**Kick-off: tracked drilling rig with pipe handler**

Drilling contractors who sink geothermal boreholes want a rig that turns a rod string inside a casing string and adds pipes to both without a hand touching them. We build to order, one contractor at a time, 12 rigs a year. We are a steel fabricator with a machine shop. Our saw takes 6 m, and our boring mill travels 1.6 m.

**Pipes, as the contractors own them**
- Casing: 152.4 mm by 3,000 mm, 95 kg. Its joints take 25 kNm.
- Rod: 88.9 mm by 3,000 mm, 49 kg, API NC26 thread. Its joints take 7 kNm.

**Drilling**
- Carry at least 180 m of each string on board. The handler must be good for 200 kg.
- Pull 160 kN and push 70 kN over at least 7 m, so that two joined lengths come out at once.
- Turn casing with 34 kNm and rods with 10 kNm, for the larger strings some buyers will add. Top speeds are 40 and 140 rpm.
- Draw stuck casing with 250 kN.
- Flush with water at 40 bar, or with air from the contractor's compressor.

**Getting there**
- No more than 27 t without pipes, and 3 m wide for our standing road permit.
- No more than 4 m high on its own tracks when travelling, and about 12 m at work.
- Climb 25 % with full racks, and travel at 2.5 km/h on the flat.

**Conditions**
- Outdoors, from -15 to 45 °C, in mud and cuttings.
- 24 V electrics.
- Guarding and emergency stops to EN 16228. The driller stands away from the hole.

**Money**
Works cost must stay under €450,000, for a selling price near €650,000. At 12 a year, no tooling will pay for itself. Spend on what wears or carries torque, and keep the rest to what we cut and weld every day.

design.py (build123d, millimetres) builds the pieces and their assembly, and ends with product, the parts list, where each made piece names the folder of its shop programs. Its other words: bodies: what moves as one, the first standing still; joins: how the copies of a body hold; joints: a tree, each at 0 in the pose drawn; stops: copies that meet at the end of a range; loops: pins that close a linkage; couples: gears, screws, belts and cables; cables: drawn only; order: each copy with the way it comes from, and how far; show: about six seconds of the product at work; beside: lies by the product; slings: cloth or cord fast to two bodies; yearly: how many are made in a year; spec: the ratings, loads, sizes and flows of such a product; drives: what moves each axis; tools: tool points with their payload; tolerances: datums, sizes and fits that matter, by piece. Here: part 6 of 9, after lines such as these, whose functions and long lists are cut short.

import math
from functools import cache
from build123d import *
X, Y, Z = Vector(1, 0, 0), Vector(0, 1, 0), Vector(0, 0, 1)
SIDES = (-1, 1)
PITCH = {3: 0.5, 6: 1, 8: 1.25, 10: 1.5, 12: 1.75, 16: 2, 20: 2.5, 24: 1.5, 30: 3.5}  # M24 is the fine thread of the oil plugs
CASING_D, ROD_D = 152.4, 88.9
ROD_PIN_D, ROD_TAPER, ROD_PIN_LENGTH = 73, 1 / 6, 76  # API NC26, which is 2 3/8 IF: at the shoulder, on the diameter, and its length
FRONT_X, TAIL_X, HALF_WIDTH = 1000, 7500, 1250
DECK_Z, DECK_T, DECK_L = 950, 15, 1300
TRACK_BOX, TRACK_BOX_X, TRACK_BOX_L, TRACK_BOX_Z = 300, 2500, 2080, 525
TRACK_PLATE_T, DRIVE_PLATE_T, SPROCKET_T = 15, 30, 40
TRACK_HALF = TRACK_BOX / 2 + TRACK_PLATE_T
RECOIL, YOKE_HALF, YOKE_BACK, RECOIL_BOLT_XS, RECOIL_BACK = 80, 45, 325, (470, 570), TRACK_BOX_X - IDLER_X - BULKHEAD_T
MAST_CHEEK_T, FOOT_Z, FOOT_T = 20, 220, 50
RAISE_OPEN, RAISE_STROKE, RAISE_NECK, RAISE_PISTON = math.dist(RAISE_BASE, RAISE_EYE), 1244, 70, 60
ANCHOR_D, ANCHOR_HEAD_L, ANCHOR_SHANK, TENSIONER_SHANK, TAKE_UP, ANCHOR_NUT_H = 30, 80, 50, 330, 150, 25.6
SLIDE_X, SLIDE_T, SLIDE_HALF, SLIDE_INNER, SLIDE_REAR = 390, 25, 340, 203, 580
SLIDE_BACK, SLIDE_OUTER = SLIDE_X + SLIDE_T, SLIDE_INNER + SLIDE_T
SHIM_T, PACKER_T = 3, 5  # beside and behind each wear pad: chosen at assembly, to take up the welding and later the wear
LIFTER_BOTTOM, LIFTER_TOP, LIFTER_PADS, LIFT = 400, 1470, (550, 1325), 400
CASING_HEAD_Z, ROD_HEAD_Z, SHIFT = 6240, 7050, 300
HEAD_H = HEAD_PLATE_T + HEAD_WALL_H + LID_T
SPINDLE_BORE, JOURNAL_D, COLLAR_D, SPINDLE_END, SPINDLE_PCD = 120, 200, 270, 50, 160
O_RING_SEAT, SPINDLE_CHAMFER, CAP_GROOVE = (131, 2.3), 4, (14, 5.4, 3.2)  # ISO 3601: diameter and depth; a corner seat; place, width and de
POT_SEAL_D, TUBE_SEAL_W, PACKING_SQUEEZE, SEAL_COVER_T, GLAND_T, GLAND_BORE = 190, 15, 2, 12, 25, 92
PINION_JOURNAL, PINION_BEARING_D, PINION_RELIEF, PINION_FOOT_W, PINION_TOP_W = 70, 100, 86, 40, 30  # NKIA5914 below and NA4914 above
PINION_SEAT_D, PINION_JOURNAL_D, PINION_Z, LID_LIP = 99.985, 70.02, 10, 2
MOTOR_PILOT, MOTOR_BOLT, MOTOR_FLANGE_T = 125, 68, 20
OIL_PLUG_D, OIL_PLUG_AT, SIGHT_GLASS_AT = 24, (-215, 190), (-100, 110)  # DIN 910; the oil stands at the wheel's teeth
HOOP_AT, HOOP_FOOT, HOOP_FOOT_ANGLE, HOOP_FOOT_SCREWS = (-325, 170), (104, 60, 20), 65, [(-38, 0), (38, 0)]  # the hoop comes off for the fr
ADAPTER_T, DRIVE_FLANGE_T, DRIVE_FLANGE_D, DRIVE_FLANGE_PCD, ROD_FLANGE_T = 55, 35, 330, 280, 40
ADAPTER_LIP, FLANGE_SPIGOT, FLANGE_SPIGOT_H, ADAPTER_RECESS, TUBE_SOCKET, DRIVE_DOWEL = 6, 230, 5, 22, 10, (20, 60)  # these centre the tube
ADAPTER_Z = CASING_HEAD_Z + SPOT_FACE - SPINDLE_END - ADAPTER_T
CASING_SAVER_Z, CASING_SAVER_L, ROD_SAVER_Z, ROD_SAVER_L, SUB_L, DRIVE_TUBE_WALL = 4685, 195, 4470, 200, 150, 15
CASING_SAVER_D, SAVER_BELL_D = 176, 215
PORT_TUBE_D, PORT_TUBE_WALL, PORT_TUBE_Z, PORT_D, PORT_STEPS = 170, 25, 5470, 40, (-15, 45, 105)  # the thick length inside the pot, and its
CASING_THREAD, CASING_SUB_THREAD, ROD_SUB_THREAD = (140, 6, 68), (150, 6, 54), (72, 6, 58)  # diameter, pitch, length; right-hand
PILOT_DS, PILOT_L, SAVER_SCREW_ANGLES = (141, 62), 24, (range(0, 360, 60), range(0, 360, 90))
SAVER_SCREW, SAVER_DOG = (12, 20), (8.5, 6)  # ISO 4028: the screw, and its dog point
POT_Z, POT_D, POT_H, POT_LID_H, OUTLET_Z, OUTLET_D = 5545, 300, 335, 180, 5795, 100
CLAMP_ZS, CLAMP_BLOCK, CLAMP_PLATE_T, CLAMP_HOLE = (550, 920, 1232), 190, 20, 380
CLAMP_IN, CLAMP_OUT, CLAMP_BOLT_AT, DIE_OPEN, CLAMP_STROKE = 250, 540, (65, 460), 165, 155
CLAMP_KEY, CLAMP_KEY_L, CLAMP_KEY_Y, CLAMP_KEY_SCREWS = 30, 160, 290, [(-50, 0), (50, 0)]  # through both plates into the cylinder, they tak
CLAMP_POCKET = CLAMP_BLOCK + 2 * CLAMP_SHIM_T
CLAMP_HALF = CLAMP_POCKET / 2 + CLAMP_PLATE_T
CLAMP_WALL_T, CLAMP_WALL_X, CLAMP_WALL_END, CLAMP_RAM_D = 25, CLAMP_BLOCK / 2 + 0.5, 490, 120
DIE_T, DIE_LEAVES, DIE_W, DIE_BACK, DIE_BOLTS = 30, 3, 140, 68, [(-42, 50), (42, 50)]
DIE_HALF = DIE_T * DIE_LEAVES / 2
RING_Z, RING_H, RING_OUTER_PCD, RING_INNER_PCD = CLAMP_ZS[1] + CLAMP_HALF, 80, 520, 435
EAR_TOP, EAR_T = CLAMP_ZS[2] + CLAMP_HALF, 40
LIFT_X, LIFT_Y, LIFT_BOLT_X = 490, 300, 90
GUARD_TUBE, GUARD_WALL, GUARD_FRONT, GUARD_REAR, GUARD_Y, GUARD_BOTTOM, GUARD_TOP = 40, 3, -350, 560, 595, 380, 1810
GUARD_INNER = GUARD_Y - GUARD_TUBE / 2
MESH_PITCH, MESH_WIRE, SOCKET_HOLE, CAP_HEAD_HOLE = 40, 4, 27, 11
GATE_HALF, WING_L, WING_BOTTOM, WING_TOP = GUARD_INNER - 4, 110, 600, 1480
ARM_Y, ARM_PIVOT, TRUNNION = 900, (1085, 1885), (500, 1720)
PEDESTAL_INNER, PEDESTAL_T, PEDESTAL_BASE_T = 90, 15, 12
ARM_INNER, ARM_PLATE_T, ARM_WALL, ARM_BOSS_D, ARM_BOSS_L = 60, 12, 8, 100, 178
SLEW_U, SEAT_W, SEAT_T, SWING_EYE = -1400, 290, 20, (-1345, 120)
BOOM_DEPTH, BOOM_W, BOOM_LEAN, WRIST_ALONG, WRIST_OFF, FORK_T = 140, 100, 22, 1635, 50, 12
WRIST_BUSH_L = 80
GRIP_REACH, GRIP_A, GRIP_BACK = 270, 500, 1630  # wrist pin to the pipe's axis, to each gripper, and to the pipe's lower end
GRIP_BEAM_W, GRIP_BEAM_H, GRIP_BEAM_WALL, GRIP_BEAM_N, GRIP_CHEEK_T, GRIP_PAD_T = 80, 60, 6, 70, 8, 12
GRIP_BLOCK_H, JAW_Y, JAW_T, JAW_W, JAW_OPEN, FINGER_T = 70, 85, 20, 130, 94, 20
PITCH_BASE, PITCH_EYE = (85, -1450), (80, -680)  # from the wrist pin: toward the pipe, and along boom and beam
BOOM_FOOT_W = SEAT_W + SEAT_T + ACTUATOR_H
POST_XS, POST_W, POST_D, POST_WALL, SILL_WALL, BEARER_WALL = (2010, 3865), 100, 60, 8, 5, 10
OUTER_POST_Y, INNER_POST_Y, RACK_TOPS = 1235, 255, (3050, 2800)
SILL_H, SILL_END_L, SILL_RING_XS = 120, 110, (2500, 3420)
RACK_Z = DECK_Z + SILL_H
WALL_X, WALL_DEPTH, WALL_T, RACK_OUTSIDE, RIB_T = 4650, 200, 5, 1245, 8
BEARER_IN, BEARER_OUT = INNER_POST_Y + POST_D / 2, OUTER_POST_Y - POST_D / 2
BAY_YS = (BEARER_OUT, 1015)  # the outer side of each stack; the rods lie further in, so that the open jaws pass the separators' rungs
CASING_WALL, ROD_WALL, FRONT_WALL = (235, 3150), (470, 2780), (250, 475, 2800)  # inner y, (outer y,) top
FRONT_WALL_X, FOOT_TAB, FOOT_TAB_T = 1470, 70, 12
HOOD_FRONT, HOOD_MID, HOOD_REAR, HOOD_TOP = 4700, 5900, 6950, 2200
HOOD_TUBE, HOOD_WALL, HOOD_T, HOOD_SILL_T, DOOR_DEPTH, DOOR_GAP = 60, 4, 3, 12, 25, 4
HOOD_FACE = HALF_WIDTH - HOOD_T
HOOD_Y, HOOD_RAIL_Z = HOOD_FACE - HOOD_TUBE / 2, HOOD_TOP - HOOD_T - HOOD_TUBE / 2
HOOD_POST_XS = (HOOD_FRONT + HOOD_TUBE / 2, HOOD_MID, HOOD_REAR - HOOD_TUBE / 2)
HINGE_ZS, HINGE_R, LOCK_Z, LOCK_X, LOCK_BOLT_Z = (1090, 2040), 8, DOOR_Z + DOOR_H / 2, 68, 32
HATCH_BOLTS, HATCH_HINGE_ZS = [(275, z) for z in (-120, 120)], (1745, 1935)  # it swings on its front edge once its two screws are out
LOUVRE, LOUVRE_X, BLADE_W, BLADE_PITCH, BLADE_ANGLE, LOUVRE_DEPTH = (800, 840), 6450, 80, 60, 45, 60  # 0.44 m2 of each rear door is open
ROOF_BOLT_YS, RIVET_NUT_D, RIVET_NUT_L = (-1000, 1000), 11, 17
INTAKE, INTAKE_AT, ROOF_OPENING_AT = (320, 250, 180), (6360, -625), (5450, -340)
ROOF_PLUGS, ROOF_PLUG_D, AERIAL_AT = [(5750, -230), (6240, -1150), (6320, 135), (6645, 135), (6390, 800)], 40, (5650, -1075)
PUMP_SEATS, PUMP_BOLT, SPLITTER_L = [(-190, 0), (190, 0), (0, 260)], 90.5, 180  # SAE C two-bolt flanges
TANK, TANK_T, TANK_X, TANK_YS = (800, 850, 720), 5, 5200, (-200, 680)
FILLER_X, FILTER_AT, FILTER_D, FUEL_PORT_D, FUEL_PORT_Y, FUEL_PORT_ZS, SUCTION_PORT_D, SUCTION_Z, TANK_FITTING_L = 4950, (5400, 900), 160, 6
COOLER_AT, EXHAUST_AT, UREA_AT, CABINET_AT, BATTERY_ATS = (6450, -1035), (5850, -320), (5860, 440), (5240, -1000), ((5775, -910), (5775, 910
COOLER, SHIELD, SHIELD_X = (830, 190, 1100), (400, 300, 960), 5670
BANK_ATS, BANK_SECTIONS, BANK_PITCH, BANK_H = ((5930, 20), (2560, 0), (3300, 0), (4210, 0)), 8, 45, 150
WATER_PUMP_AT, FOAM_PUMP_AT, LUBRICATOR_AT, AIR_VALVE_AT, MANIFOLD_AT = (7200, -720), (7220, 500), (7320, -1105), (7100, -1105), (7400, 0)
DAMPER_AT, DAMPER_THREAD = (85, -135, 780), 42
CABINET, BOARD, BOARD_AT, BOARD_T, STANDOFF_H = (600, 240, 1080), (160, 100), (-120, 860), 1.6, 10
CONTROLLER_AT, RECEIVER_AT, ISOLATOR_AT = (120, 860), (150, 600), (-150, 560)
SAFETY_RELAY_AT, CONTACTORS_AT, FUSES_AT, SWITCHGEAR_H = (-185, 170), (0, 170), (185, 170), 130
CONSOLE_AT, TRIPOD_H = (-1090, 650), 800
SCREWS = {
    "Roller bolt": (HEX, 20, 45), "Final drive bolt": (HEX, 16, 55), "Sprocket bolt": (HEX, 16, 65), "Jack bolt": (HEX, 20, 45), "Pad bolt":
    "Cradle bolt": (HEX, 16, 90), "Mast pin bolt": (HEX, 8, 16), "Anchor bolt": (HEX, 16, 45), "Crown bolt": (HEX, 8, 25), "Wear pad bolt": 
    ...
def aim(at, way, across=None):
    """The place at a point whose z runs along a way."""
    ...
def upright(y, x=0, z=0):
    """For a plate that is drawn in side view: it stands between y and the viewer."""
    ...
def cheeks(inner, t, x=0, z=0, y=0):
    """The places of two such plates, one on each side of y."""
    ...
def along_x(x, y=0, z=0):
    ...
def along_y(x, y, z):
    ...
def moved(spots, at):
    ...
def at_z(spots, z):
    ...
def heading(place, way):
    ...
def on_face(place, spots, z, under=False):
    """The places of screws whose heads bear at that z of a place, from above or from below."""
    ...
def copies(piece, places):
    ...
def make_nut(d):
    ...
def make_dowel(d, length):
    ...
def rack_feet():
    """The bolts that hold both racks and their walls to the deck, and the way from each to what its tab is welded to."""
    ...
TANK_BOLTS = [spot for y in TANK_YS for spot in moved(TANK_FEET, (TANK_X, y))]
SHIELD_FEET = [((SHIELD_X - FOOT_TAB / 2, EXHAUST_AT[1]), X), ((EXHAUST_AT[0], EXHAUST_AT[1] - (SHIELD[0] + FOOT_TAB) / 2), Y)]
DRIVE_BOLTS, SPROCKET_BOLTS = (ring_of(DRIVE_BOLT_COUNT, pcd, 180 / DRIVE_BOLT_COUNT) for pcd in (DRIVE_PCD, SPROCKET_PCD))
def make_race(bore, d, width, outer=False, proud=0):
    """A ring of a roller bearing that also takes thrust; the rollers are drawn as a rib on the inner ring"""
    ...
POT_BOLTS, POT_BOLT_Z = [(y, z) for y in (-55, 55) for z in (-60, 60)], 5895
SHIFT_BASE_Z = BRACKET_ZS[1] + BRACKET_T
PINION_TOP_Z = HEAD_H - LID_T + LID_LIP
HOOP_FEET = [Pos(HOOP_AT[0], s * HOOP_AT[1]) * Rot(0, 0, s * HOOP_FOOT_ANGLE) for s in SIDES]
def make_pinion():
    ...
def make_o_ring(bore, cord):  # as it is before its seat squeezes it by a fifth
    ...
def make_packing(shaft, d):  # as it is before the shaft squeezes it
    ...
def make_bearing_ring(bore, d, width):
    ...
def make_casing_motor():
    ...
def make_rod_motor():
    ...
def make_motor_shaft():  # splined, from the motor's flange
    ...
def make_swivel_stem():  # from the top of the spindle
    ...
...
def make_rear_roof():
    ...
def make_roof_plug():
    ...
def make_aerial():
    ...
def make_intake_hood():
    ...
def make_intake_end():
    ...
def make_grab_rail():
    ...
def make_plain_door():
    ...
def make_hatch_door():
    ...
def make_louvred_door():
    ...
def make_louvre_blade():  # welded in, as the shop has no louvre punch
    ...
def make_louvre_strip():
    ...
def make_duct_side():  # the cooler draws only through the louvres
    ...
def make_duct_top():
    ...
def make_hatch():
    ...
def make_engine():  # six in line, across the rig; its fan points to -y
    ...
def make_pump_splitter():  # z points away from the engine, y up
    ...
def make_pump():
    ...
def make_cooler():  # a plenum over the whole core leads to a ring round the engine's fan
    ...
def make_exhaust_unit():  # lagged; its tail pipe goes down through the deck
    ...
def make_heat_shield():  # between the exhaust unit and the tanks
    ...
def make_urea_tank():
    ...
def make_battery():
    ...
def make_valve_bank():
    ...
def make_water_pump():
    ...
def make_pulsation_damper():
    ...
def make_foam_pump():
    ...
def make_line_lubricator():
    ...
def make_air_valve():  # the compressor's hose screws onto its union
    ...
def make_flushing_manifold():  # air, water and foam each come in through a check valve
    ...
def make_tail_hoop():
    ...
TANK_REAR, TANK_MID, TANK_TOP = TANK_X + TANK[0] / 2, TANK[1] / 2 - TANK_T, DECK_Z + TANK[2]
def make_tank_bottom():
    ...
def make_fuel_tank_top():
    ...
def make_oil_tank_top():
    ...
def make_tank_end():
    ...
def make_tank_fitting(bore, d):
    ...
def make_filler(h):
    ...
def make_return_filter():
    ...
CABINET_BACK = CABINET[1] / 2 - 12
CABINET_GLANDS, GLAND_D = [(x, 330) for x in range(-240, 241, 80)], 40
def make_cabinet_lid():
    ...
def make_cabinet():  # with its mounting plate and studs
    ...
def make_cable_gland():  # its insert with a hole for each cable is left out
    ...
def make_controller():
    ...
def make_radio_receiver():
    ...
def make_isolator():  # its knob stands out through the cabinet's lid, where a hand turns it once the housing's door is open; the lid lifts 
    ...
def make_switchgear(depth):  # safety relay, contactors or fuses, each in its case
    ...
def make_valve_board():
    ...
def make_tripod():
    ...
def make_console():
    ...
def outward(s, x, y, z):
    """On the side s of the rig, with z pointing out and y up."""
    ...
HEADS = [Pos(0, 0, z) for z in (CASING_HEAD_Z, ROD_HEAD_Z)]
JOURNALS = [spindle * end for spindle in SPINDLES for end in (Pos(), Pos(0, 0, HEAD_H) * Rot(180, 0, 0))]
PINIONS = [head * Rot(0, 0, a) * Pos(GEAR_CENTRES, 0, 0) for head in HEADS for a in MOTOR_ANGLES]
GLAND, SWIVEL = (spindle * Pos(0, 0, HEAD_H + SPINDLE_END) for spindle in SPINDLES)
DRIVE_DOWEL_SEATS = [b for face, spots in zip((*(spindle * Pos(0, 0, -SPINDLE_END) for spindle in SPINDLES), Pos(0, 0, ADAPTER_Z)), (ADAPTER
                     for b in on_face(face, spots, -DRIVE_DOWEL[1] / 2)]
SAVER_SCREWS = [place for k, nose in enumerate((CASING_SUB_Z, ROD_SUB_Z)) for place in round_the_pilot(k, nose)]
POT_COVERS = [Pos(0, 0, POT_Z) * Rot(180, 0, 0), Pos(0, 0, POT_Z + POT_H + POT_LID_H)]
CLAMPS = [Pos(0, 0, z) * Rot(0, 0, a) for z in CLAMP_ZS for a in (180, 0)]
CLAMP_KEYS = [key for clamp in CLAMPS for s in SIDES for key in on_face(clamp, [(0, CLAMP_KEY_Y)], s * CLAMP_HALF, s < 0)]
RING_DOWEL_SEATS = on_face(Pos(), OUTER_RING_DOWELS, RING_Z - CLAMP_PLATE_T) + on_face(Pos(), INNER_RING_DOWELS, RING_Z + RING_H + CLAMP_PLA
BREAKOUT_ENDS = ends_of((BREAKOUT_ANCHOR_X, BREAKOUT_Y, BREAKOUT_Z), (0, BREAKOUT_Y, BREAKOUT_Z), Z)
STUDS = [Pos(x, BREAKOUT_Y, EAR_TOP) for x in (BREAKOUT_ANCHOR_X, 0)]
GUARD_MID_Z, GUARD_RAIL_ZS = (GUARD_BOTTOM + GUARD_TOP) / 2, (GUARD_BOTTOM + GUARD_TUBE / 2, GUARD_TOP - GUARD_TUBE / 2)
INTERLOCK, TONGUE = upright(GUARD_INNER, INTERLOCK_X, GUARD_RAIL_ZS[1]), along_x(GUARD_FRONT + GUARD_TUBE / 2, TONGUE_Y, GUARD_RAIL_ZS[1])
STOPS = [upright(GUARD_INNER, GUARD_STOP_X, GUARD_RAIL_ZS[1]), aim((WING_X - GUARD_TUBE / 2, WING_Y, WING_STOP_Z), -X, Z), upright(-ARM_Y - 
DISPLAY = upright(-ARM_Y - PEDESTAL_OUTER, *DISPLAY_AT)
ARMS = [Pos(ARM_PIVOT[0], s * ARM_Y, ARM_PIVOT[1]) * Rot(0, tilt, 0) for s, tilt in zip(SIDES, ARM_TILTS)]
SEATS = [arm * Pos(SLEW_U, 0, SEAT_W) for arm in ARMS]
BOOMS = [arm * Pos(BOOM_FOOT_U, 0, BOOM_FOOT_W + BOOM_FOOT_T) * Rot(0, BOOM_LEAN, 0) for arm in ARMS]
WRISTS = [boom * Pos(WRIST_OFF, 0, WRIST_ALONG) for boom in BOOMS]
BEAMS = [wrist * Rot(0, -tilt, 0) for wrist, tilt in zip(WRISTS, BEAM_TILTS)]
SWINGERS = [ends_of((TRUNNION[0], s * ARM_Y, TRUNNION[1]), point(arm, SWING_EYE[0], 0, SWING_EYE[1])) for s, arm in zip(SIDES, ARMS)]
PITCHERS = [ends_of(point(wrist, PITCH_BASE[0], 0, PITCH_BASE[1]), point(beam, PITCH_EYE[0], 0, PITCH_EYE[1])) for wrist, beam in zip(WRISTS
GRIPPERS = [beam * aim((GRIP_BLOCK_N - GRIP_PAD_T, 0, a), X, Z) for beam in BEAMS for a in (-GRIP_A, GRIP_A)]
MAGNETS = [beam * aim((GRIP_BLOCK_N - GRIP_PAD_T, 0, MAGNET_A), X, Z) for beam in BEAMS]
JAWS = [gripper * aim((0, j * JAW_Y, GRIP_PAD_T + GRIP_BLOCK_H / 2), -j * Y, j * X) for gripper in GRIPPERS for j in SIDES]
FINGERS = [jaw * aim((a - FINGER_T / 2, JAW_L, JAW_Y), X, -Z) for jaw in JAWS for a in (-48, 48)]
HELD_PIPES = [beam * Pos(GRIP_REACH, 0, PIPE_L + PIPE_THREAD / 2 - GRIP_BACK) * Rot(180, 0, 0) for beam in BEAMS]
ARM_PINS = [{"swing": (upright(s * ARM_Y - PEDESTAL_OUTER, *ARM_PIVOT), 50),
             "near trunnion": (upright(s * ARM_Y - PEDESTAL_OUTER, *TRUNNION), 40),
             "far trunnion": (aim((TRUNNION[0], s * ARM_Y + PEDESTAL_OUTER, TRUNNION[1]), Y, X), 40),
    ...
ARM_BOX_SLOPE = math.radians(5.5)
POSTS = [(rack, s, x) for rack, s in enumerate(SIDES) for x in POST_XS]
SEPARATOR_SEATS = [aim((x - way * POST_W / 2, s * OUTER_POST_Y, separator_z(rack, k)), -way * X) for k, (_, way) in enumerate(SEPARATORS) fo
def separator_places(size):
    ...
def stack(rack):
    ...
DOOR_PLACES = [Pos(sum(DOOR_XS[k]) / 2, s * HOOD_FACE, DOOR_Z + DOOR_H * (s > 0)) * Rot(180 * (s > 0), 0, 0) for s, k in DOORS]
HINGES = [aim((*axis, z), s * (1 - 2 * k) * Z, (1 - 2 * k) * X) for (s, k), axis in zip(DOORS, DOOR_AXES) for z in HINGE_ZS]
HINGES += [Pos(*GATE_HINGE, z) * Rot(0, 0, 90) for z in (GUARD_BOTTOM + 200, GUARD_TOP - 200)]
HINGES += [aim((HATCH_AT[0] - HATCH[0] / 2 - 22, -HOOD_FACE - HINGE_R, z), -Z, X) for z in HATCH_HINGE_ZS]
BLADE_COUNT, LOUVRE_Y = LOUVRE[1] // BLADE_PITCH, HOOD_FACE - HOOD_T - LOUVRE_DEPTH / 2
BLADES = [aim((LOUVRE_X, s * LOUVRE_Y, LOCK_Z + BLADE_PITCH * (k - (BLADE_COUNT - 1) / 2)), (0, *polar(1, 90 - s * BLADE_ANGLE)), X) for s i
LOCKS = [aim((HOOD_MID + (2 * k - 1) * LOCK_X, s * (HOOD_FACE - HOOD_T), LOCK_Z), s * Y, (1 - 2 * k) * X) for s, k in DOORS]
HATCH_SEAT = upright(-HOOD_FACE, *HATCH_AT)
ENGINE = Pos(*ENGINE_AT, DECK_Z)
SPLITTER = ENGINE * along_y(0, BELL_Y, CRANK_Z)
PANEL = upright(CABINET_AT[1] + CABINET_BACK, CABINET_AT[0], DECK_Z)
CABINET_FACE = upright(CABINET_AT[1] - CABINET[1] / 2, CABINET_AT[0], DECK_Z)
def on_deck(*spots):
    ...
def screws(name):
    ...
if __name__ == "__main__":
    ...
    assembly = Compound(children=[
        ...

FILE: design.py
        *copies(make_pinion(), [seat * Pos(0, 0, PINION_Z) for seat in PINIONS]),  # Pinion
        *copies(make_race(PINION_JOURNAL, PINION_BEARING_D, PINION_FOOT_W), [seat * Pos(0, 0, PINION_Z) for seat in PINIONS]),  # Pinion inner ring
        *copies(make_race(PINION_JOURNAL, PINION_BEARING_D, PINION_FOOT_W, True), [seat * Pos(0, 0, PINION_Z) for seat in PINIONS]),  # Pinion outer ring
        *copies(make_bearing_ring(PINION_JOURNAL, 79.8, PINION_TOP_W), [seat * Pos(0, 0, PINION_TOP_Z) for seat in PINIONS]),  # Pinion top inner ring
        *copies(make_bearing_ring(80, PINION_BEARING_D, PINION_TOP_W), [seat * Pos(0, 0, PINION_TOP_Z) for seat in PINIONS]),  # Pinion top outer ring
        *copies(make_o_ring(MOTOR_PILOT, 3), [seat * Pos(0, 0, HEAD_H - O_RING_SEAT[1] / 2) for seat in PINIONS] + [end * Pos(0, 0, O_RING_SEAT[1] / 2 - SPINDLE_END) for end in JOURNALS[1:]]),  # O-ring
        *copies(make_casing_motor(), [seat * Pos(0, 0, HEAD_H) for seat in PINIONS[:3]]),  # Casing motor
        *copies(make_rod_motor(), [seat * Pos(0, 0, HEAD_H) for seat in PINIONS[3:]]),  # Rod motor
        *copies(make_motor_shaft(), [seat * Pos(0, 0, HEAD_H) for seat in PINIONS[:3]]),  # Casing motor shaft
        *copies(make_motor_shaft(), [seat * Pos(0, 0, HEAD_H) for seat in PINIONS[3:]]),  # Rod motor shaft
        *screws("Motor screw"),  # Motor screw
        *copies(make_dowel(*DRIVE_DOWEL), DRIVE_DOWEL_SEATS + RING_DOWEL_SEATS),  # Drive dowel

        SWIVEL * make_swivel_stem(),  # Swivel stem-1
        SWIVEL * make_swivel_body(),  # Swivel body-1
        *screws("Swivel screw"),  # Swivel screw
        *screws("Swivel arm screw"),  # Swivel arm screw
        along_x(HOOP_AT[0], 0, ROD_HEAD_Z + HEAD_H + HOOP_FOOT[2]) * make_head_hoop(),  # Head hoop-1
        *copies(make_hoop_foot(), [HEADS[1] * foot * Pos(0, 0, HEAD_H) for foot in HOOP_FEET]),  # Hoop foot
        GLAND * make_rod_gland(),  # Rod gland-1
        GLAND * Pos(0, 0, GLAND_T - TUBE_SEAL_W) * make_packing(ROD_D, SPINDLE_BORE),  # Rod tube seal-1
        GLAND * Pos(0, 0, GLAND_T) * make_gland_cover(),  # Gland cover-1
        # Drive tubes and discharge pot
        *copies(make_packing(PORT_TUBE_D, POT_SEAL_D), [Pos(0, 0, z) for z in (POT_Z, POT_Z + POT_H + POT_LID_H - TUBE_SEAL_W)]),  # Pot seal
        *copies(make_pot_cover(), POT_COVERS),  # Pot cover
        *screws("Cover bolt"),  # Cover bolt
        Pos(0, 0, ADAPTER_Z + ADAPTER_T + 0.3 * SPINDLE_CHAMFER) * make_o_ring(JOURNAL_D - 5, 3),  # Adapter O-ring-1
        Pos(0, 0, ADAPTER_Z - FLANGE_SPIGOT_H - O_RING_SEAT[1] / 2) * make_o_ring(FLANGE_SPIGOT - 6, 3),  # Flange O-ring-1
        Pos(0, 0, ADAPTER_Z) * make_casing_adapter(),  # Casing adapter-1
        *screws("Adapter screw"),  # Adapter screw
        Pos(0, 0, ADAPTER_Z - DRIVE_FLANGE_T) * make_casing_flange(),  # Casing flange-1
        *screws("Casing flange bolt"),  # Casing flange bolt
        Pos(0, 0, PORT_TUBE_Z) * make_port_tube(),  # Port tube-1
        Pos(0, 0, CASING_TUBE_Z) * make_casing_drive_tube(),  # Casing drive tube-1
        Pos(0, 0, CASING_SUB_Z) * make_casing_sub(),  # Casing sub-1
        Pos(0, 0, CASING_SAVER_Z) * make_casing_saver(),  # Casing saver-1
        Pos(0, 0, ROD_FLANGE_Z) * make_rod_flange(),  # Rod flange-1
        Pos(0, 0, ROD_TUBE_Z) * make_rod_drive_tube(),  # Rod drive tube-1
        Pos(0, 0, ROD_SUB_Z) * make_rod_sub(),  # Rod sub-1
        Pos(0, 0, ROD_SAVER_Z) * make_rod_saver(),  # Rod saver-1
        *copies(make_saver_screw(), SAVER_SCREWS),  # Saver screw
        Pos(0, 0, POT_Z) * make_pot(),  # Pot-1
        Pos(0, 0, POT_Z + POT_H) * make_pot_lid(),  # Pot lid-1
        aim((POT_FLAT_DEPTH - POT_D / 2, 0, OUTLET_Z), -X) * make_outlet_flange(),  # Outlet flange-1
        upright(0, ELBOW_X, OUTLET_Z) * make_discharge_elbow(),  # Discharge elbow-1
        Pos(ELBOW_X - ELBOW_REACH, 0, OUTLET_Z + ELBOW_RISE) * make_discharge_cup(),  # Discharge cup-1
        upright(12.5, 0, POT_BOLT_Z) * make_pot_holder(),  # Pot holder-1
        along_x(POT_FOOT_X, 0, POT_BOLT_Z) * make_pot_foot(),  # Pot foot-1
        along_x(SLIDE_X - SHIM_T, 0, POT_BOLT_Z) * make_pot_shim(),  # Pot shim-1
        *screws("Pot bolt"),  # Pot bolt
        # Casing lifter and clamps
        along_x(SLIDE_X, 0, LIFTER_BOTTOM) * make_lifter_plate(),  # Lifter plate-1
        *copies(make_lifter_side(), cheeks(SLIDE_INNER, SLIDE_T, SLIDE_BACK, LIFTER_BOTTOM)),  # Lifter side
        *copies(make_lifter_ear(), [Pos(0, 0, EAR_TOP) * Rot(180, 0, 0), Pos(0, 0, EAR_TOP - EAR_T)]),  # Lifter ear
        *copies(make_guard_stay(), [outward(s, SLIDE_X + SLIDE_T / 2, SLIDE_HALF, GUARD_STAY_Z) for s in SIDES]),  # Guard stay
        *copies(make_lifter_barrel(), [Pos(LIFT_X, s * LIFT_Y, FOOT_Z + FOOT_T) for s in SIDES]),  # Lifter barrel
        *copies(make_lifter_rod(), [Pos(LIFT_X, s * LIFT_Y, FOOT_Z + FOOT_T) for s in SIDES]),  # Lifter rod
        *screws("Lifter bolt"),  # Lifter bolt
        *screws("Lifter rod bolt"),  # Lifter rod bolt
        *copies(make_clamp_plate(), [Pos(0, 0, z + dz) for z in CLAMP_ZS[:2] for dz in (-CLAMP_HALF, CLAMP_POCKET / 2)]),  # Clamp plate
        *copies(make_breakout_plate(), [Pos(0, 0, CLAMP_ZS[2] + dz) for dz in (-CLAMP_HALF, CLAMP_POCKET / 2)]),  # Breakout plate
        *copies(make_clamp_wall(), [clamp * along_x(x, SLIDE_INNER) for clamp in CLAMPS for x in (-CLAMP_WALL_X - CLAMP_WALL_T, CLAMP_WALL_X)]),  # Clamp wall
        *copies(make_clamp_web(), [c for z in CLAMP_ZS[:2] for c in cheeks(SLIDE_INNER, CLAMP_WALL_T, 0, z)]),  # Clamp web
        *copies(make_clamp_cylinder(), CLAMPS),  # Clamp cylinder
        *copies(make_clamp_shim(), [clamp * Pos(0, 0, z) for clamp in CLAMPS for z in (-CLAMP_POCKET / 2, CLAMP_BLOCK / 2)]),  # Clamp shim
        *copies(make_clamp_ram(), CLAMPS),  # Clamp ram
        *copies(make_clamp_die(), [clamp * Pos(0, DIE_OPEN, k * DIE_T - DIE_HALF) for clamp in CLAMPS for k in range(DIE_LEAVES)]),  # Clamp die
        *screws("Die screw"),  # Die screw
        *screws("Clamp bolt"),  # Clamp bolt
        *copies(make_clamp_key(), CLAMP_KEYS),  # Clamp key
        *screws("Clamp key screw"),  # Clamp key screw
        Pos(0, 0, RING_Z) * make_breakout_outer_ring(),  # Breakout outer ring-1
        Pos(0, 0, RING_Z) * make_breakout_inner_ring(),  # Breakout inner ring-1
        *screws("Outer ring screw"),  # Outer ring screw
        *screws("Inner ring screw"),  # Inner ring screw
        *copies(make_breakout_stud(), STUDS),  # Breakout stud
        BREAKOUT_ENDS[0] * make_breakout_barrel(),  # Breakout barrel-1
        BREAKOUT_ENDS[1] * make_breakout_rod(),  # Breakout rod-1
        # Guard
        *copies(make_guard_post(), [Pos(GUARD_FRONT, s * y, GUARD_BOTTOM) for y in (GUARD_Y, GATE_HALF - GUARD_TUBE / 2) for s in SIDES]),  # Guard post
        *copies(make_guard_rear_post(), [aim((GUARD_REAR, s * GUARD_Y, GUARD_BOTTOM), Z, -s * X) for s in SIDES]),  # Guard rear post
        *copies(make_guard_low_rail(), [aim((GUARD_FRONT + GUARD_TUBE / 2, s * GUARD_Y, GUARD_RAIL_ZS[0]), X, -s * Y) for s in SIDES]),  # Guard low rail
        *copies(make_guard_top_rail(), [along_x(GUARD_FRONT + GUARD_TUBE / 2, s * GUARD_Y, GUARD_RAIL_ZS[1]) for s in SIDES]),  # Guard top rail
        *copies(make_mesh(GUARD_RAIL_L, GUARD_H - 2 * GUARD_TUBE), [upright(s * GUARD_Y + MESH_WIRE / 2, (GUARD_FRONT + GUARD_REAR) / 2, GUARD_MID_Z) for s in SIDES]),  # Side mesh
        *screws("Guard bolt"),  # Guard bolt
        *copies(make_gate_rail(), [along_y(GUARD_FRONT, -GATE_RAIL_L / 2, z) for z in GUARD_RAIL_ZS]),  # Gate rail
        along_x(GUARD_FRONT - MESH_WIRE / 2, 0, GUARD_MID_Z) * make_mesh(GATE_RAIL_L, GUARD_H - 2 * GUARD_TUBE),  # Gate mesh-1
        Pos(GUARD_FRONT + GUARD_TUBE / 2, GUARD_INNER, GUARD_RAIL_ZS[0] - 10) * make_gate_stop(),  # Gate stop-1
        INTERLOCK * make_gate_interlock(),  # Gate interlock-1
        TONGUE * make_gate_tongue(),  # Gate tongue-1
        Pos(WING_X, WING_Y, WING_BOTTOM) * make_wing_post(),  # Wing post-1
        *copies(make_wing_rail(), [along_x(WING_X + GUARD_TUBE / 2, WING_Y, z) for z in (WING_BOTTOM + GUARD_TUBE / 2, WING_TOP - GUARD_TUBE / 2)]),  # Wing rail
        upright(WING_Y + 3 * MESH_WIRE, WING_X + (GUARD_TUBE + WING_L) / 2, (WING_BOTTOM + WING_TOP) / 2) * make_mesh(WING_L, WING_TOP - WING_BOTTOM - 2 * GUARD_TUBE),  # Wing mesh-1
        *copies(make_stop_box(), STOPS),  # Stop box
        *copies(make_emergency_stop_button(), STOPS),  # Emergency stop button
        *screws("Stop screw"),  # Stop screw
        *screws("Pedestal stop screw"),  # Pedestal stop screw
        # Handling arms
        *copies(make_pedestal_base(), on_deck(*((ARM_PIVOT[0], s * ARM_Y) for s in SIDES))),  # Pedestal base
        *copies(make_pedestal_plate(), [c for s in SIDES for c in cheeks(PEDESTAL_INNER, PEDESTAL_T, *ARM_PIVOT, s * ARM_Y)]),  # Pedestal plate
        *copies(make_pedestal_back(), [along_x(PEDESTAL_BACK_X, s * ARM_Y, 1450) for s in SIDES]),  # Pedestal back
        *copies(make_pedestal_rib(), [aim((PEDESTAL_RIB_AT[0], s * (ARM_Y + PEDESTAL_OUTER + PEDESTAL_RIB[1] / 2), PEDESTAL_RIB_AT[1] + 130), -Z, X) for s in SIDES]),  # Pedestal rib
        *copies(make_pedestal_cross_rib(), [aim((PEDESTAL_RIB_AT[0] + j * PEDESTAL_RIB[0] / 2, s * (ARM_Y + PEDESTAL_OUTER + PEDESTAL_RIB[1] / 2), PEDESTAL_RIB_AT[1]), j * X, Z) for s in SIDES for j in SIDES]),  # Pedestal cross rib
        DISPLAY * make_display_arm(),  # Display arm-1
        DISPLAY * Pos(0, 0, 8) * make_display(),  # Display-1
        *copies(make_arm_plate(), [arm * c for arm in ARMS for c in cheeks(ARM_INNER, ARM_PLATE_T)]),  # Arm plate
        *copies(make_arm_box(), [arm * Pos(-350, 0, 126) * Rot(0, math.degrees(ARM_BOX_SLOPE) - 90, 0) for arm in ARMS]),  # Arm box
        *copies(make_arm_boss(), [arm * along_y(0, -ARM_BOSS_L / 2, 0) for arm in ARMS]),  # Arm boss
        *copies(make_swing_bush(), [arm * c for arm in ARMS for c in cheeks(ARM_BOSS_L / 2 - 50, 50)]),  # Swing bush
        *copies(make_actuator_seat(), SEATS),  # Actuator seat
        *copies(make_swing_barrel(), [base for base, _ in SWINGERS]),  # Swing barrel
        *copies(make_swing_rod(), [eye for _, eye in SWINGERS]),  # Swing rod
        *copies(make_slew_housing(), [seat * Pos(0, 0, SEAT_T) for seat in SEATS]),  # Slew housing
        *copies(make_slew_shaft(), [seat * Pos(0, 0, SEAT_T) for seat in SEATS]),  # Slew shaft
        *screws("Actuator screw"),  # Actuator screw
        *copies(make_boom_foot(), [arm * Pos(SLEW_U, 0, BOOM_FOOT_W) for arm in ARMS]),  # Boom foot
        *screws("Boom screw"),  # Boom screw
        *copies(make_boom(), [boom * Pos(0, 0, -BOOM_START) for boom in BOOMS]),  # Boom
        *copies(make_boom_cover(), [boom * Pos(-BOOM_DEPTH / 2 - 40, 0, 200) * Rot(0, 0, -90) for boom in BOOMS]),  # Boom cover
        *copies(make_wrist_fork(), [wrist * c for wrist in WRISTS for c in cheeks(BOOM_W / 2, FORK_T)]),  # Wrist fork
        *copies(make_pitch_lug(), [wrist * c for wrist in WRISTS for c in cheeks(BOOM_W / 2, FORK_T, *PITCH_BASE)]),  # Pitch lug
        *copies(make_pitch_barrel(), [base for base, _ in PITCHERS]),  # Pitch barrel
        *copies(make_pitch_rod(), [eye for _, eye in PITCHERS]),  # Pitch rod
        *copies(make_gripper_beam(), [beam * Pos(GRIP_BEAM_N, 0, -GRIP_A - 80) for beam in BEAMS]),  # Gripper beam
        *copies(make_beam_cheek(), [beam * c for beam in BEAMS for c in cheeks(GRIP_BEAM_W / 2, GRIP_CHEEK_T)]),  # Beam cheek
        *copies(make_wrist_boss(), [beam * upright((BOOM_W - 1) / 2) for beam in BEAMS]),  # Wrist boss
        *copies(make_wrist_bush(), [beam * upright(WRIST_BUSH_L / 2) for beam in BEAMS]),  # Wrist bush
        *copies(make_swing_pin(), [pins["swing"][0] for pins in ARM_PINS]),  # Swing pin
        *copies(make_trunnion_pin(), [pins[side + " trunnion"][0] for pins in ARM_PINS for side in ("near", "far")]),  # Trunnion pin
        *copies(make_elbow_pin(), [pins["elbow"][0] for pins in ARM_PINS]),  # Elbow pin
        *copies(make_wrist_pin(), [pins["wrist"][0] for pins in ARM_PINS]),  # Wrist pin
        *copies(make_pitch_base_pin(), [pins["pitch base"][0] for pins in ARM_PINS]),  # Pitch base pin
        *copies(make_pitch_rod_pin(), [pins["pitch rod"][0] for pins in ARM_PINS]),  # Pitch rod pin
        *screws("Arm pin bolt"),  # Arm pin bolt
        *copies(make_gripper_pad(), GRIPPERS + MAGNETS),  # Gripper pad
        *copies(make_magnet_swivel(), [magnet * Pos(0, 0, GRIP_PAD_T) for magnet in MAGNETS]),  # Magnet swivel
        MAGNETS[0] * Pos(0, 0, GRIP_PAD_T) * make_casing_magnet(),  # Casing magnet-1
        MAGNETS[1] * Pos(0, 0, GRIP_PAD_T) * make_rod_magnet(),  # Rod magnet-1
        *copies(make_gripper_body(), [gripper * Pos(0, 0, GRIP_PAD_T) for gripper in GRIPPERS]),  # Gripper body
        *screws("Gripper screw"),  # Gripper screw
        *copies(make_gripper_lever(), JAWS),  # Gripper lever
        *copies(make_jaw_frame(), [jaw * Pos(0, 0, -JAW_T) for jaw in JAWS]),  # Jaw frame
        *screws("Jaw screw"),  # Jaw screw
        *copies(make_casing_finger(), FINGERS[:8]),  # Casing finger
        *copies(make_rod_finger(), FINGERS[8:]),  # Rod finger
        # Racks
        *copies(make_rack_sill(), [along_x(POST_XS[0] + POST_W / 2, s * OUTER_POST_Y, DECK_Z + SILL_H / 2) for s in SIDES]),  # Rack sill
        *copies(make_sill_end(), [aim((x + j * POST_W / 2, s * OUTER_POST_Y, DECK_Z + SILL_H / 2), j * X, Y) for s in SIDES for j, x in zip(SIDES, POST_XS)]),  # Sill end
        *copies(make_sill_ring(), [outward(s, x, OUTER_POST_Y + POST_D / 2, DECK_Z + 40) for s in SIDES for x in SILL_RING_XS]),  # Sill ring
        *copies(make_sill_tail(), [along_x(SILL_REAR, s * OUTER_POST_Y, DECK_Z + SILL_H / 2) for s in SIDES]),  # Sill tail
        *copies(make_rack_bearer(), [outward(s, x, BEARER_IN, DECK_Z + SILL_H / 2) for _, s, x in POSTS]),  # Rack bearer
        *copies(make_casing_outer_post(), [Pos(x, -OUTER_POST_Y, DECK_Z) for x in POST_XS]),  # Casing outer post
        *copies(make_casing_inner_post(), [Pos(x, -INNER_POST_Y, DECK_Z) for x in POST_XS]),  # Casing inner post
        *copies(make_rod_outer_post(), [Pos(x, OUTER_POST_Y, DECK_Z) for x in POST_XS]),  # Rod outer post
        *copies(make_rod_inner_post(), [Pos(x, INNER_POST_Y, DECK_Z) for x in POST_XS]),  # Rod inner post
        along_x(POST_XS[0] - RIB_T / 2, BEARER_OUT, RACK_Z) * make_rod_guide(),  # Rod guide-1
        *copies(make_post_gusset(), [outward(s, x, OUTER_POST_Y + POST_D / 2, DECK_Z) for _, s, x in POSTS]),  # Post gusset
        Pos(WALL_X, -(RACK_OUTSIDE + CASING_WALL[0]) / 2, DECK_Z) * Rot(0, 0, 90) * make_casing_wall(),  # Casing wall-1
        Pos(WALL_X, (RACK_OUTSIDE + ROD_WALL[0]) / 2, DECK_Z) * Rot(0, 0, 90) * make_rod_wall(),  # Rod wall-1
        Pos(FRONT_WALL_X, sum(FRONT_WALL[:2]) / 2, DECK_Z) * Rot(0, 0, -90) * make_front_wall(),  # Front wall-1
        upright(-RACK_OUTSIDE, WALL_X, DECK_Z) * make_wall_panel(),  # Wall panel-1
        upright(ROD_WALL[0], WALL_X, DECK_Z) * make_rod_wall_panel(),  # Rod wall panel-1
        upright(BAY_YS[1] + RIB_T, WALL_X, DECK_Z) * make_wall_rib(),  # Wall rib-1
        *copies(make_foot_tab(), [aim((*at, DECK_Z), Z, way) for at, way in rack_feet() + [(at, X if at[0] < TANK_X else -X) for at in TANK_BOLTS] + SHIELD_FEET]),  # Foot tab
        *copies(make_separator_a(), separator_places(0)),  # Separator A
        *copies(make_separator_b(), separator_places(1)),  # Separator B
        *copies(make_separator_c(), separator_places(2)),  # Separator C
        *copies(make_separator_d(), separator_places(3)),  # Separator D
        *copies(make_separator_e(), separator_places(4)),  # Separator E
        *copies(make_spring_washer(), SEPARATOR_SEATS),  # Spring washer
        *screws("Separator bolt"),  # Separator bolt
        *copies(make_pipe(CASING_D, 8.8, CASING_THREAD[0], 124), HELD_PIPES[:1] + stack(0)),  # Casing
        *copies(make_pipe(ROD_D, 8, ROD_PIN_D, 44, ROD_TAPER), HELD_PIPES[1:] + stack(1)),  # Drill rod
        # Engine housing
        *copies(make_hood_sill(), [Pos(HOOD_FRONT, 55 - HOOD_FACE, DECK_Z + HOOD_SILL_T) * Rot(180, 0, 0), Pos(HOOD_FRONT, HOOD_FACE - 55, DECK_Z)]),  # Hood sill
        *copies(make_hood_post(), [Pos(x, s * (HOOD_Y - DOOR_DEPTH * (x == HOOD_MID)), DECK_Z + HOOD_SILL_T) for s in SIDES for x in HOOD_POST_XS]),  # Hood post
        *copies(make_hood_rail(), [along_x(HOOD_FRONT, s * HOOD_Y, HOOD_RAIL_Z) for s in SIDES]),  # Hood rail
        *copies(make_hood_end_rail(), [along_y(x, -HOOD_CROSS_L / 2, HOOD_RAIL_Z) for x in HOOD_POST_XS[::2]]),  # Hood end rail
        along_y(HOOD_MID, -HOOD_CROSS_L / 2, HOOD_RAIL_Z) * make_hood_middle_rail(),  # Hood middle rail-1
        along_x(HOOD_FRONT - HOOD_T, 0, DECK_Z) * make_hood_front(),  # Hood front-1
        along_x(HOOD_REAR, 0, DECK_Z) * make_hood_rear(),  # Hood rear-1
        aim((HOOD_FRONT, 0, HOOD_TOP), X, -Y) * make_front_roof(),  # Front roof-1
        aim((ROOF_SEAM, 0, HOOD_TOP), X, -Y) * make_rear_roof(),  # Rear roof-1
        *copies(make_rivet_nut(), on_face(Pos(), ROOF_BOLTS, HOOD_TOP - HOOD_T)),  # Rivet nut
        *screws("Roof bolt"),  # Roof bolt
        *copies(make_roof_plug(), on_face(Pos(), ROOF_PLUGS, HOOD_TOP)),  # Roof plug
        Pos(*AERIAL_AT, HOOD_TOP) * make_aerial(),  # Aerial-1
        Pos(*AERIAL_AT, HOOD_TOP - HOOD_T) * Rot(180, 0, 0) * make_nut(16),  # Aerial nut-1
        aim((INTAKE_AT[0] - INTAKE[0] / 2, INTAKE_AT[1], HOOD_TOP + INTAKE[2]), X, -Y) * make_intake_hood(),  # Intake hood-1
        *copies(make_intake_end(), [along_x(INTAKE_AT[0] + s * INTAKE[0] / 2 - HOOD_T * (s < 0), INTAKE_AT[1], HOOD_TOP) for s in SIDES]),  # Intake end
        upright(50 - HALF_WIDTH, ROOF_SEAM + 30, HOOD_TOP) * make_grab_rail(),  # Grab rail-1
        DOOR_PLACES[0] * make_hatch_door(),  # Hatch door-1
        DOOR_PLACES[2] * make_plain_door(),  # Plain door-1
        *copies(make_louvred_door(), DOOR_PLACES[1::2]),  # Louvred door
        *copies(make_louvre_strip(), [along_x(LOUVRE_X + j * LOUVRE[0] / 2 - HOOD_T * (j < 0), s * LOUVRE_Y, LOCK_Z) for s in SIDES for j in SIDES]),  # Louvre strip
        *copies(make_louvre_blade(), BLADES),  # Louvre blade
        *copies(make_duct_side(), [along_x(COOLER_AT[0] + j * COOLER[0] / 2 - HOOD_T * (j < 0), 0, DECK_Z) for j in SIDES]),  # Duct side
        Pos(COOLER_AT[0], 0, DECK_Z + COOLER[2]) * make_duct_top(),  # Duct top-1
        HATCH_SEAT * make_hatch(),  # Hatch-1
        *copies(make_nut(6), on_face(HATCH_SEAT, HATCH_BOLTS, -HOOD_T, True)),  # Hatch nut

        *copies(make_hinge_pin_leaf(), HINGES),  # Hinge pin leaf
        *copies(make_hinge_middle_leaf(), HINGES),  # Hinge middle leaf
        *copies(make_lock_body(), LOCKS),  # Lock body
        *copies(make_lock_cam(), LOCKS),  # Lock cam
        *screws("Lock screw"),  # Lock screw
        # Power pack
        ENGINE * make_engine(),  # Engine-1
        SPLITTER * make_pump_splitter(),  # Pump splitter-1
        *screws("Bell bolt"),  # Bell bolt
        *copies(make_pump(), on_face(SPLITTER, PUMP_SEATS, SPLITTER_L)),  # Pump
        *screws("Pump bolt"),  # Pump bolt
        *copies(make_cooler(), on_deck(COOLER_AT)),  # Cooler
        *copies(make_exhaust_unit(), on_deck(EXHAUST_AT)),  # Exhaust unit
        Pos(SHIELD_X, EXHAUST_AT[1], DECK_Z) * Rot(0, 0, -90) * make_heat_shield(),  # Heat shield-1
        *copies(make_urea_tank(), on_deck(UREA_AT)),  # Urea tank
        *copies(make_battery(), on_deck(*BATTERY_ATS)),  # Battery
        *copies(make_valve_bank(), on_deck(*BANK_ATS)),  # Valve bank
        *copies(make_water_pump(), on_deck(WATER_PUMP_AT)),  # Water pump
        Pos(*WATER_PUMP_AT, DECK_Z) * Pos(DAMPER_AT) * make_pulsation_damper(),  # Pulsation damper-1
        *copies(make_foam_pump(), on_deck(FOAM_PUMP_AT)),  # Foam pump
        *copies(make_line_lubricator(), on_deck(LUBRICATOR_AT)),  # Line lubricator
        *copies(make_air_valve(), on_deck(AIR_VALVE_AT)),  # Air valve
        *copies(make_flushing_manifold(), on_deck(MANIFOLD_AT)),  # Flushing manifold
        upright(30 - HALF_WIDTH, HOOD_REAR + 80, DECK_Z) * make_tail_hoop(),  # Tail hoop-1
        *screws("Unit bolt"),  # Unit bolt
        *copies(make_tank_bottom(), [upright(y + TANK[1] / 2 - TANK_T, TANK_X - TANK[0] / 2, DECK_Z) for y in TANK_YS]),  # Tank bottom
        upright(TANK_YS[0] + TANK_MID, TANK_REAR, TANK_TOP) * Rot(0, 0, 180) * make_fuel_tank_top(),  # Fuel tank top-1
        upright(TANK_YS[1] + TANK_MID, TANK_REAR, TANK_TOP) * Rot(0, 0, 180) * make_oil_tank_top(),  # Oil tank top-1
        *copies(make_tank_end(), [c for y in TANK_YS for c in cheeks(TANK[1] / 2 - TANK_T, TANK_T, TANK_X - TANK[0] / 2, DECK_Z, y)]),  # Tank end
        Pos(FILLER_X, TANK_YS[0], TANK_TOP) * make_filler(HOOD_TOP - TANK_TOP),  # Fuel filler-1
        Pos(FILLER_X, TANK_YS[1], TANK_TOP) * make_filler(95),  # Oil filler-1
        *copies(make_tank_fitting(8, FUEL_PORT_D), [along_x(TANK_REAR, FUEL_PORT_Y, DECK_Z + z) for z in FUEL_PORT_ZS]),  # Fuel fitting
        along_x(TANK_REAR, TANK_YS[1], DECK_Z + SUCTION_Z) * make_tank_fitting(100, SUCTION_PORT_D),  # Suction fitting-1
        Pos(*FILTER_AT, TANK_TOP) * make_return_filter(),  # Return filter-1
        # Controls
        *copies(make_cabinet(), on_deck(CABINET_AT)),  # Cabinet
        CABINET_FACE * make_cabinet_lid(),  # Cabinet lid-1
        *copies(make_cable_gland(), on_face(PANEL, CABINET_GLANDS, CABINET_BACK - CABINET[1] / 2, True)),  # Cable gland
        PANEL * Pos(*BOARD_AT, STANDOFF_H) * make_valve_board(),  # Valve board-1
        *screws("Board screw"),  # Board screw
        PANEL * Pos(*CONTROLLER_AT) * make_controller(),  # Controller-1
        PANEL * Pos(*RECEIVER_AT) * make_radio_receiver(),  # Radio receiver-1
        PANEL * Pos(*ISOLATOR_AT) * make_isolator(),  # Isolator-1
        PANEL * Pos(*SAFETY_RELAY_AT) * make_switchgear(100),  # Safety relay-1
        PANEL * Pos(*CONTACTORS_AT) * make_switchgear(90),  # Contactor pair-1
        PANEL * Pos(*FUSES_AT) * make_switchgear(60),  # Fuse block-1
        *screws("Cabinet screw"),  # Cabinet screw
        Pos(*CONSOLE_AT) * make_tripod(),  # Tripod-1
        Pos(*CONSOLE_AT, TRIPOD_H) * make_console(),  # Console-1
    ])


# ---------------------------------------------------------------- pieces: what they are made of, or bought as

GREEN, BLACK, RED, YELLOW, GREY = "#b4dcae paint", "#26282b paint", "#d2301e paint", "#e8c020 paint", "#c4c8cc paint"
S355, S235, ALLOY, CASE, BRONZE = "structural steel S355", "mild steel S235", "alloy steel 42CrMo4", "case-hardening steel 16MnCr5", "phosphor bronze"


def made(material, finish, listing):
    return {name: {"folder": name.lower().replace(" ", "_"), "material": material, "finish": finish} for name in listing.split(", ")}


def bought(title, *parts, material="steel"):
    """The parts of one bought unit: (name, finish, kg) or (name, finish, kg, threads)."""
    return {name: {"bought": title, "material": material, "finish": finish, "grams": round(1000 * kg), **({"threads": threads[0]} if threads else {})} for name, finish, kg, *threads in parts}


def nuts(d, starts, way, depth):
    """The tapped holes of a bought unit."""
    return [{"male": False, "d": d, "pitch": PITCH[d], "from": Vector(start), "to": Vector(start) + way * depth} for start in starts]


def stud(d, pitch, length):
    """The thread on a bought unit's shank, which points to -z."""
    return [{"male": True, "d": d, "pitch": pitch, "from": (0, 0, 0), "to": (0, 0, -length)}]


def saver_box(k, thread, top):
    """A saver's box, and the tapped holes of its screws."""
    d, pitch, length = thread
    step = top - length - 2 * pitch
    return [{"male": False, "d": d, "pitch": pitch, "from": (0, 0, top), "to": (0, 0, step)},
            *(t for place in round_the_pilot(k, step - PILOT_L) for t in nuts(SAVER_SCREW[0], [place.position], heading(place, Z), ((CASING_SAVER_D, ROD_D)[k] - PILOT_DS[k]) / 2))]


BLACK_BOLTS = ("Roller bolt", "Cover bolt", "Final drive bolt", "Sprocket bolt", "Jack bolt", "Pad bolt", "Casing flange bolt", "Pot bolt")
PIECES = {
    **made(S355, BLACK, "Main beam, Front beam, Tower bearer, Cross member, Axle beam, Front deck, Rack deck, Middle deck, Tank deck, Tail deck, Tail plate, Front skirt, Middle skirt, Rear skirt, "
           "Track box, Track plate, Drive plate, Drive rib, Chain skid, Jack seat, Jack pad, Tower plate, Tower web, Mast rest, Cradle base, Cradle cheek, Raise lug, Cradle rib, Cradle boss, Wall panel, "
           "Casing flange, Casing drive tube, Rod flange, Pot, Pot lid, Pot holder, Pot foot, Pot cover, Guard stay, Gate stop, Grease cover, Yoke guide, Track bulkhead, Recoil roof, Dump seat, "
           "Beam diaphragm, Hose stay, Cradle gusset, Chain guide"),
    **made(S235, BLACK, "Guard post, Guard rear post, Guard low rail, Guard top rail, Gate rail, Wing post, Wing rail"),
    **made(S355, GREEN, "Mast tube, Mast saddle, Mast doubler, Dump lug, Anchor block, Foot cheek, Mast foot, Crown cheek, Crown back, Crown cover, Feed stop, Hose bracket, Lamp bracket, Sheave spacer, Block plate, "
           "Block guide, Discharge cup, Trough stay, Guide upright, Guide cheek, Carriage plate, Carriage side, Chain lug, Head bracket, Bracket gusset, Hose shelf, Shelf gusset, End cap, Head base, Head wall, Head lid, "
           "Bearing cap, Lifter plate, Lifter side, Lifter ear, Clamp plate, Clamp wall, Clamp web, Breakout plate, Breakout stud, Pedestal base, Pedestal plate, Pedestal back, Display arm, Arm plate, Arm box, "
           "Arm boss, Actuator seat, Boom foot, Boom, Wrist fork, Pitch lug, Gripper beam, Beam cheek, Wrist boss, Gripper pad, Jaw frame, Casing finger, Rod finger, Rack sill, Sill end, Sill tail, "
           "Pedestal rib, Pedestal cross rib, Rod guide, Rod gland, Gland cover, Transport post, Transport tie, Transport cap, Shift gusset, Hoop foot, "
           "Rack bearer, Casing outer post, Casing inner post, Rod outer post, Rod inner post, Post gusset, Wall rib, Rod wall panel, Foot tab, Separator A, Separator B, Separator C, Separator D, Separator E"),
    **made(S235, GREEN, "Lower trough, Upper trough, Hose guide, Hose hoop, Head hoop, Boom cover, Casing wall, Rod wall, Front wall, Hood sill, Hood post, Hood rail, Hood end rail, "
           "Hood middle rail, Hood front, Hood rear, Front roof, Rear roof, Intake hood, Intake end, Grab rail, Hatch door, Plain door, Louvred door, Hatch, Tail hoop, Tank bottom, Fuel tank top, Oil tank top, Tank end, "
           "Louvre blade, Louvre strip, Duct side, Duct top"),
    **made(S355, "dark chrome", "Rod drive tube"),
    **made(ALLOY, "dark chrome", "Port tube"),
    **made(S355, "steel", "Mast rail"),
    **made("steel C45", "blackened steel", "Clamp key"),
    **made(S235, "steel", "Cap shim"),
    **made(S355, RED, "Outlet flange"),
    **made(S235, "zinc steel", "Pad shim, Pad packer, Pot shim, Clamp shim, Heat shield"),
    **made("steel C45", YELLOW, "Mast sheave, Block sheave"),
    **made("wear steel 450 HB", BLACK, "Sprocket"),
    **made(ALLOY, "steel", "Mast pin, Raise base pin, Raise rod pin, Sheave pin, Block pin, Dump pin, Swing pin, Trunnion pin, Elbow pin, Wrist pin, Pitch base pin, Pitch rod pin, Spindle, Rod sub"),
    **made(ALLOY, "blackened steel", "Casing adapter, Casing sub"),
    **made(CASE, "steel", "Gear wheel, Pinion, Clamp die"),
    **made("hardened shaft steel", "chrome", "Guide rod"),
    **made(BRONZE, "bronze", "Keeper, Dump gib"),
    **made("PA6", "#e8e2c8 plastic", "Wear pad, Transport pad"),
    **made("FR4", "green plastic", "Valve board"),
    **{name: {"bought": f"{standard} M{d}x{length}", **({"finish": BLACK} if name in BLACK_BOLTS else {})} for name, (standard, d, length) in SCREWS.items()},
    "Carrier nut": {"bought": "ISO4032 M8"},
    "Hatch nut": {"bought": "ISO4032 M6"},
    "Aerial nut": {"bought": "ISO4032 M16"},
    **bought("hexagon nut M30, class 10", ("Tensioner nut", "steel", 0.23, nuts(ANCHOR_D, [(0, 0, 0)], Z, ANCHOR_NUT_H))),
    **bought("conical spring washer DIN 6796 for M12", ("Spring washer", "blackened steel", 0.012), material="spring steel"),
    **bought("blind rivet nut M8, small head", ("Rivet nut", "zinc steel", 0.006, nuts(8, [(0, 0, 0)], -Z, RIVET_NUT_L))),
    **bought("screw plug DIN 910 M24 x 1.5 with sealing ring", ("Oil plug", "zinc steel", 0.1, stud(OIL_PLUG_D, PITCH[OIL_PLUG_D], 14))),
    **bought("breather plug M24 x 1.5 with filter and sealing ring", ("Breather", "zinc steel", 0.18, stud(OIL_PLUG_D, PITCH[OIL_PLUG_D], 14))),
    **bought("oil sight glass M24 x 1.5 with sealing ring", ("Sight glass", "zinc steel", 0.07, stud(OIL_PLUG_D, PITCH[OIL_PLUG_D], 14))),
    **bought("grease nipple DIN 71412 M8", ("Grease nipple", "zinc steel", 0.005, stud(8, PITCH[8], 6))),
    **bought("anchor bolt M30 x 50, class 12.9, for leaf chain BL1066", ("Chain anchor", "blackened steel", 1.3, stud(ANCHOR_D, PITCH[ANCHOR_D], ANCHOR_SHANK))),
    **bought("anchor bolt M30 x 330, class 12.9, for leaf chain BL1066", ("Chain tensioner", "blackened steel", 2.8, stud(ANCHOR_D, PITCH[ANCHOR_D], TENSIONER_SHANK))),
    **{name + " bush": {"bought": f"self-lubricating graphite bronze bush {size}", "material": BRONZE, "finish": "bronze", "grams": grams}
       for name, size, grams in (("Mast", "100 x 120 x 100", 2800), ("Guide", "80 x 96, cut to 38", 690), ("Swing", "50 x 60 x 50", 350), ("Wrist", "40 x 50 x 80", 460))},
    **bought("dowel pin ISO 8734 20 x 60", ("Lid dowel", "steel", 0.15)),
    **bought("dowel pin ISO 8734 20 x 60", ("Drive dowel", "steel", 0.15)),
    **bought("pull dowel pin ISO 8735 25 x 50", ("Anchor dowel", "steel", 0.18)),
    **bought("sheave bearing SL04 5020-PP, full complement cylindrical rollers, 100 x 150 x 67", ("Sheave inner ring", "steel", 1.9), ("Sheave outer ring", "steel", 2.1)),
    **bought("parallel key DIN 6885 B 63 x 32 x 80", ("Wheel key", "steel", 1.27)),
    # Undercarriage
    **bought("track chain, 48 links of 171 mm pitch with triple grouser shoes 500 mm", ("Track chain", BLACK, 1000)),
    **bought("track roller 130 mm, sealed for life", ("Track roller", BLACK, 26, [t for s in SIDES for t in nuts(20, [(0, 0, s * TRACK_BOX / 2)], -s * Z, 40)])),
    **bought("track idler with grease tensioner and recoil spring, preloaded to 110 kN, 80 mm of travel", ("Idler wheel", BLACK, 125),
             ("Idler yoke", BLACK, 55), ("Recoil unit", BLACK, 60, [t for s in SIDES for t in nuts(20, [(x, 0, s * TRACK_BOX / 2) for x in RECOIL_BOLT_XS], -s * Z, 40)])),
    **bought("track drive 30 kNm: two-speed hydraulic motor, parking brake and planetary gearbox 110:1",
             ("Travel motor", BLACK, 110, nuts(16, at_z(DRIVE_BOLTS, -TRACK_HALF), Z, 30)), ("Travel hub", BLACK, 115, nuts(16, at_z(SPROCKET_BOLTS, -SPROCKET_T / 2), -Z, 30))),
    **bought("weld-on lashing ring 10 t", ("Lashing ring", RED, 3.1)),
    **bought("weld-on D-ring 1 t", ("Sill ring", GREEN, 0.17)),
    # Cylinders and actuators, the hydraulic ones all with load-holding valves
    **bought("hydraulic jack cylinder 120/100 x 700, 250 bar, with lock valve", ("Jack barrel", BLACK, 54), ("Jack ram", "dark chrome", 55)),
    **bought(f"hydraulic cylinder 140/90 x {RAISE_STROKE}, 350 bar, cushioned at both ends, with counterbalance valve", ("Raise barrel", BLACK, 82), ("Raise rod", "chrome", 91)),
    **bought("hydraulic cylinder 110/60 x 600, 320 bar, with counterbalance valve", ("Dump barrel", BLACK, 32), ("Dump rod", "chrome", 33)),
    **bought("hydraulic cylinder 150/110 x 4000, 300 bar, with counterbalance valve and stroke encoder", ("Feed barrel", BLACK, 272), ("Feed rod", "chrome", 320)),
    **bought("hydraulic cylinder 100/56 x 300, 320 bar, with counterbalance valve that relieves at 280 bar", ("Shift barrel", GREEN, 14), ("Shift rod", "chrome", 12, nuts(20, [(0, 0, ROD_HEAD_Z - SHIFT_BASE_Z)], -Z, 40))),
    **bought("hydraulic cylinder 100/70 x 400, 250 bar, with lock valve", ("Lifter barrel", GREEN, 21), ("Lifter rod", "chrome", 36, nuts(20, [(0, 0, EAR_TOP - EAR_T - FOOT_Z - FOOT_T)], -Z, 40))),
    **bought("hydraulic block cylinder 125 x 155, 350 bar, with guided ram 120, key slots and lock valve", ("Clamp ram", "steel", 29, nuts(12, at_z(moved(DIE_BOLTS, (0, DIE_OPEN)), -DIE_HALF), -Z, 28)),
             ("Clamp cylinder", GREEN, 58, [t for s in SIDES for t in nuts(20, at_z(CLAMP_BOLTS[2:], s * CLAMP_BLOCK / 2), -s * Z, 30)
                                            + nuts(12, at_z(moved(CLAMP_KEY_SCREWS, (0, CLAMP_KEY_Y)), s * (CLAMP_HALF - CLAMP_KEY)), -s * Z, 18)])),
    **bought("hydraulic cylinder 100/45 x 170, 250 bar, with lock valve", ("Breakout barrel", GREEN, 18), ("Breakout rod", "chrome", 14)),
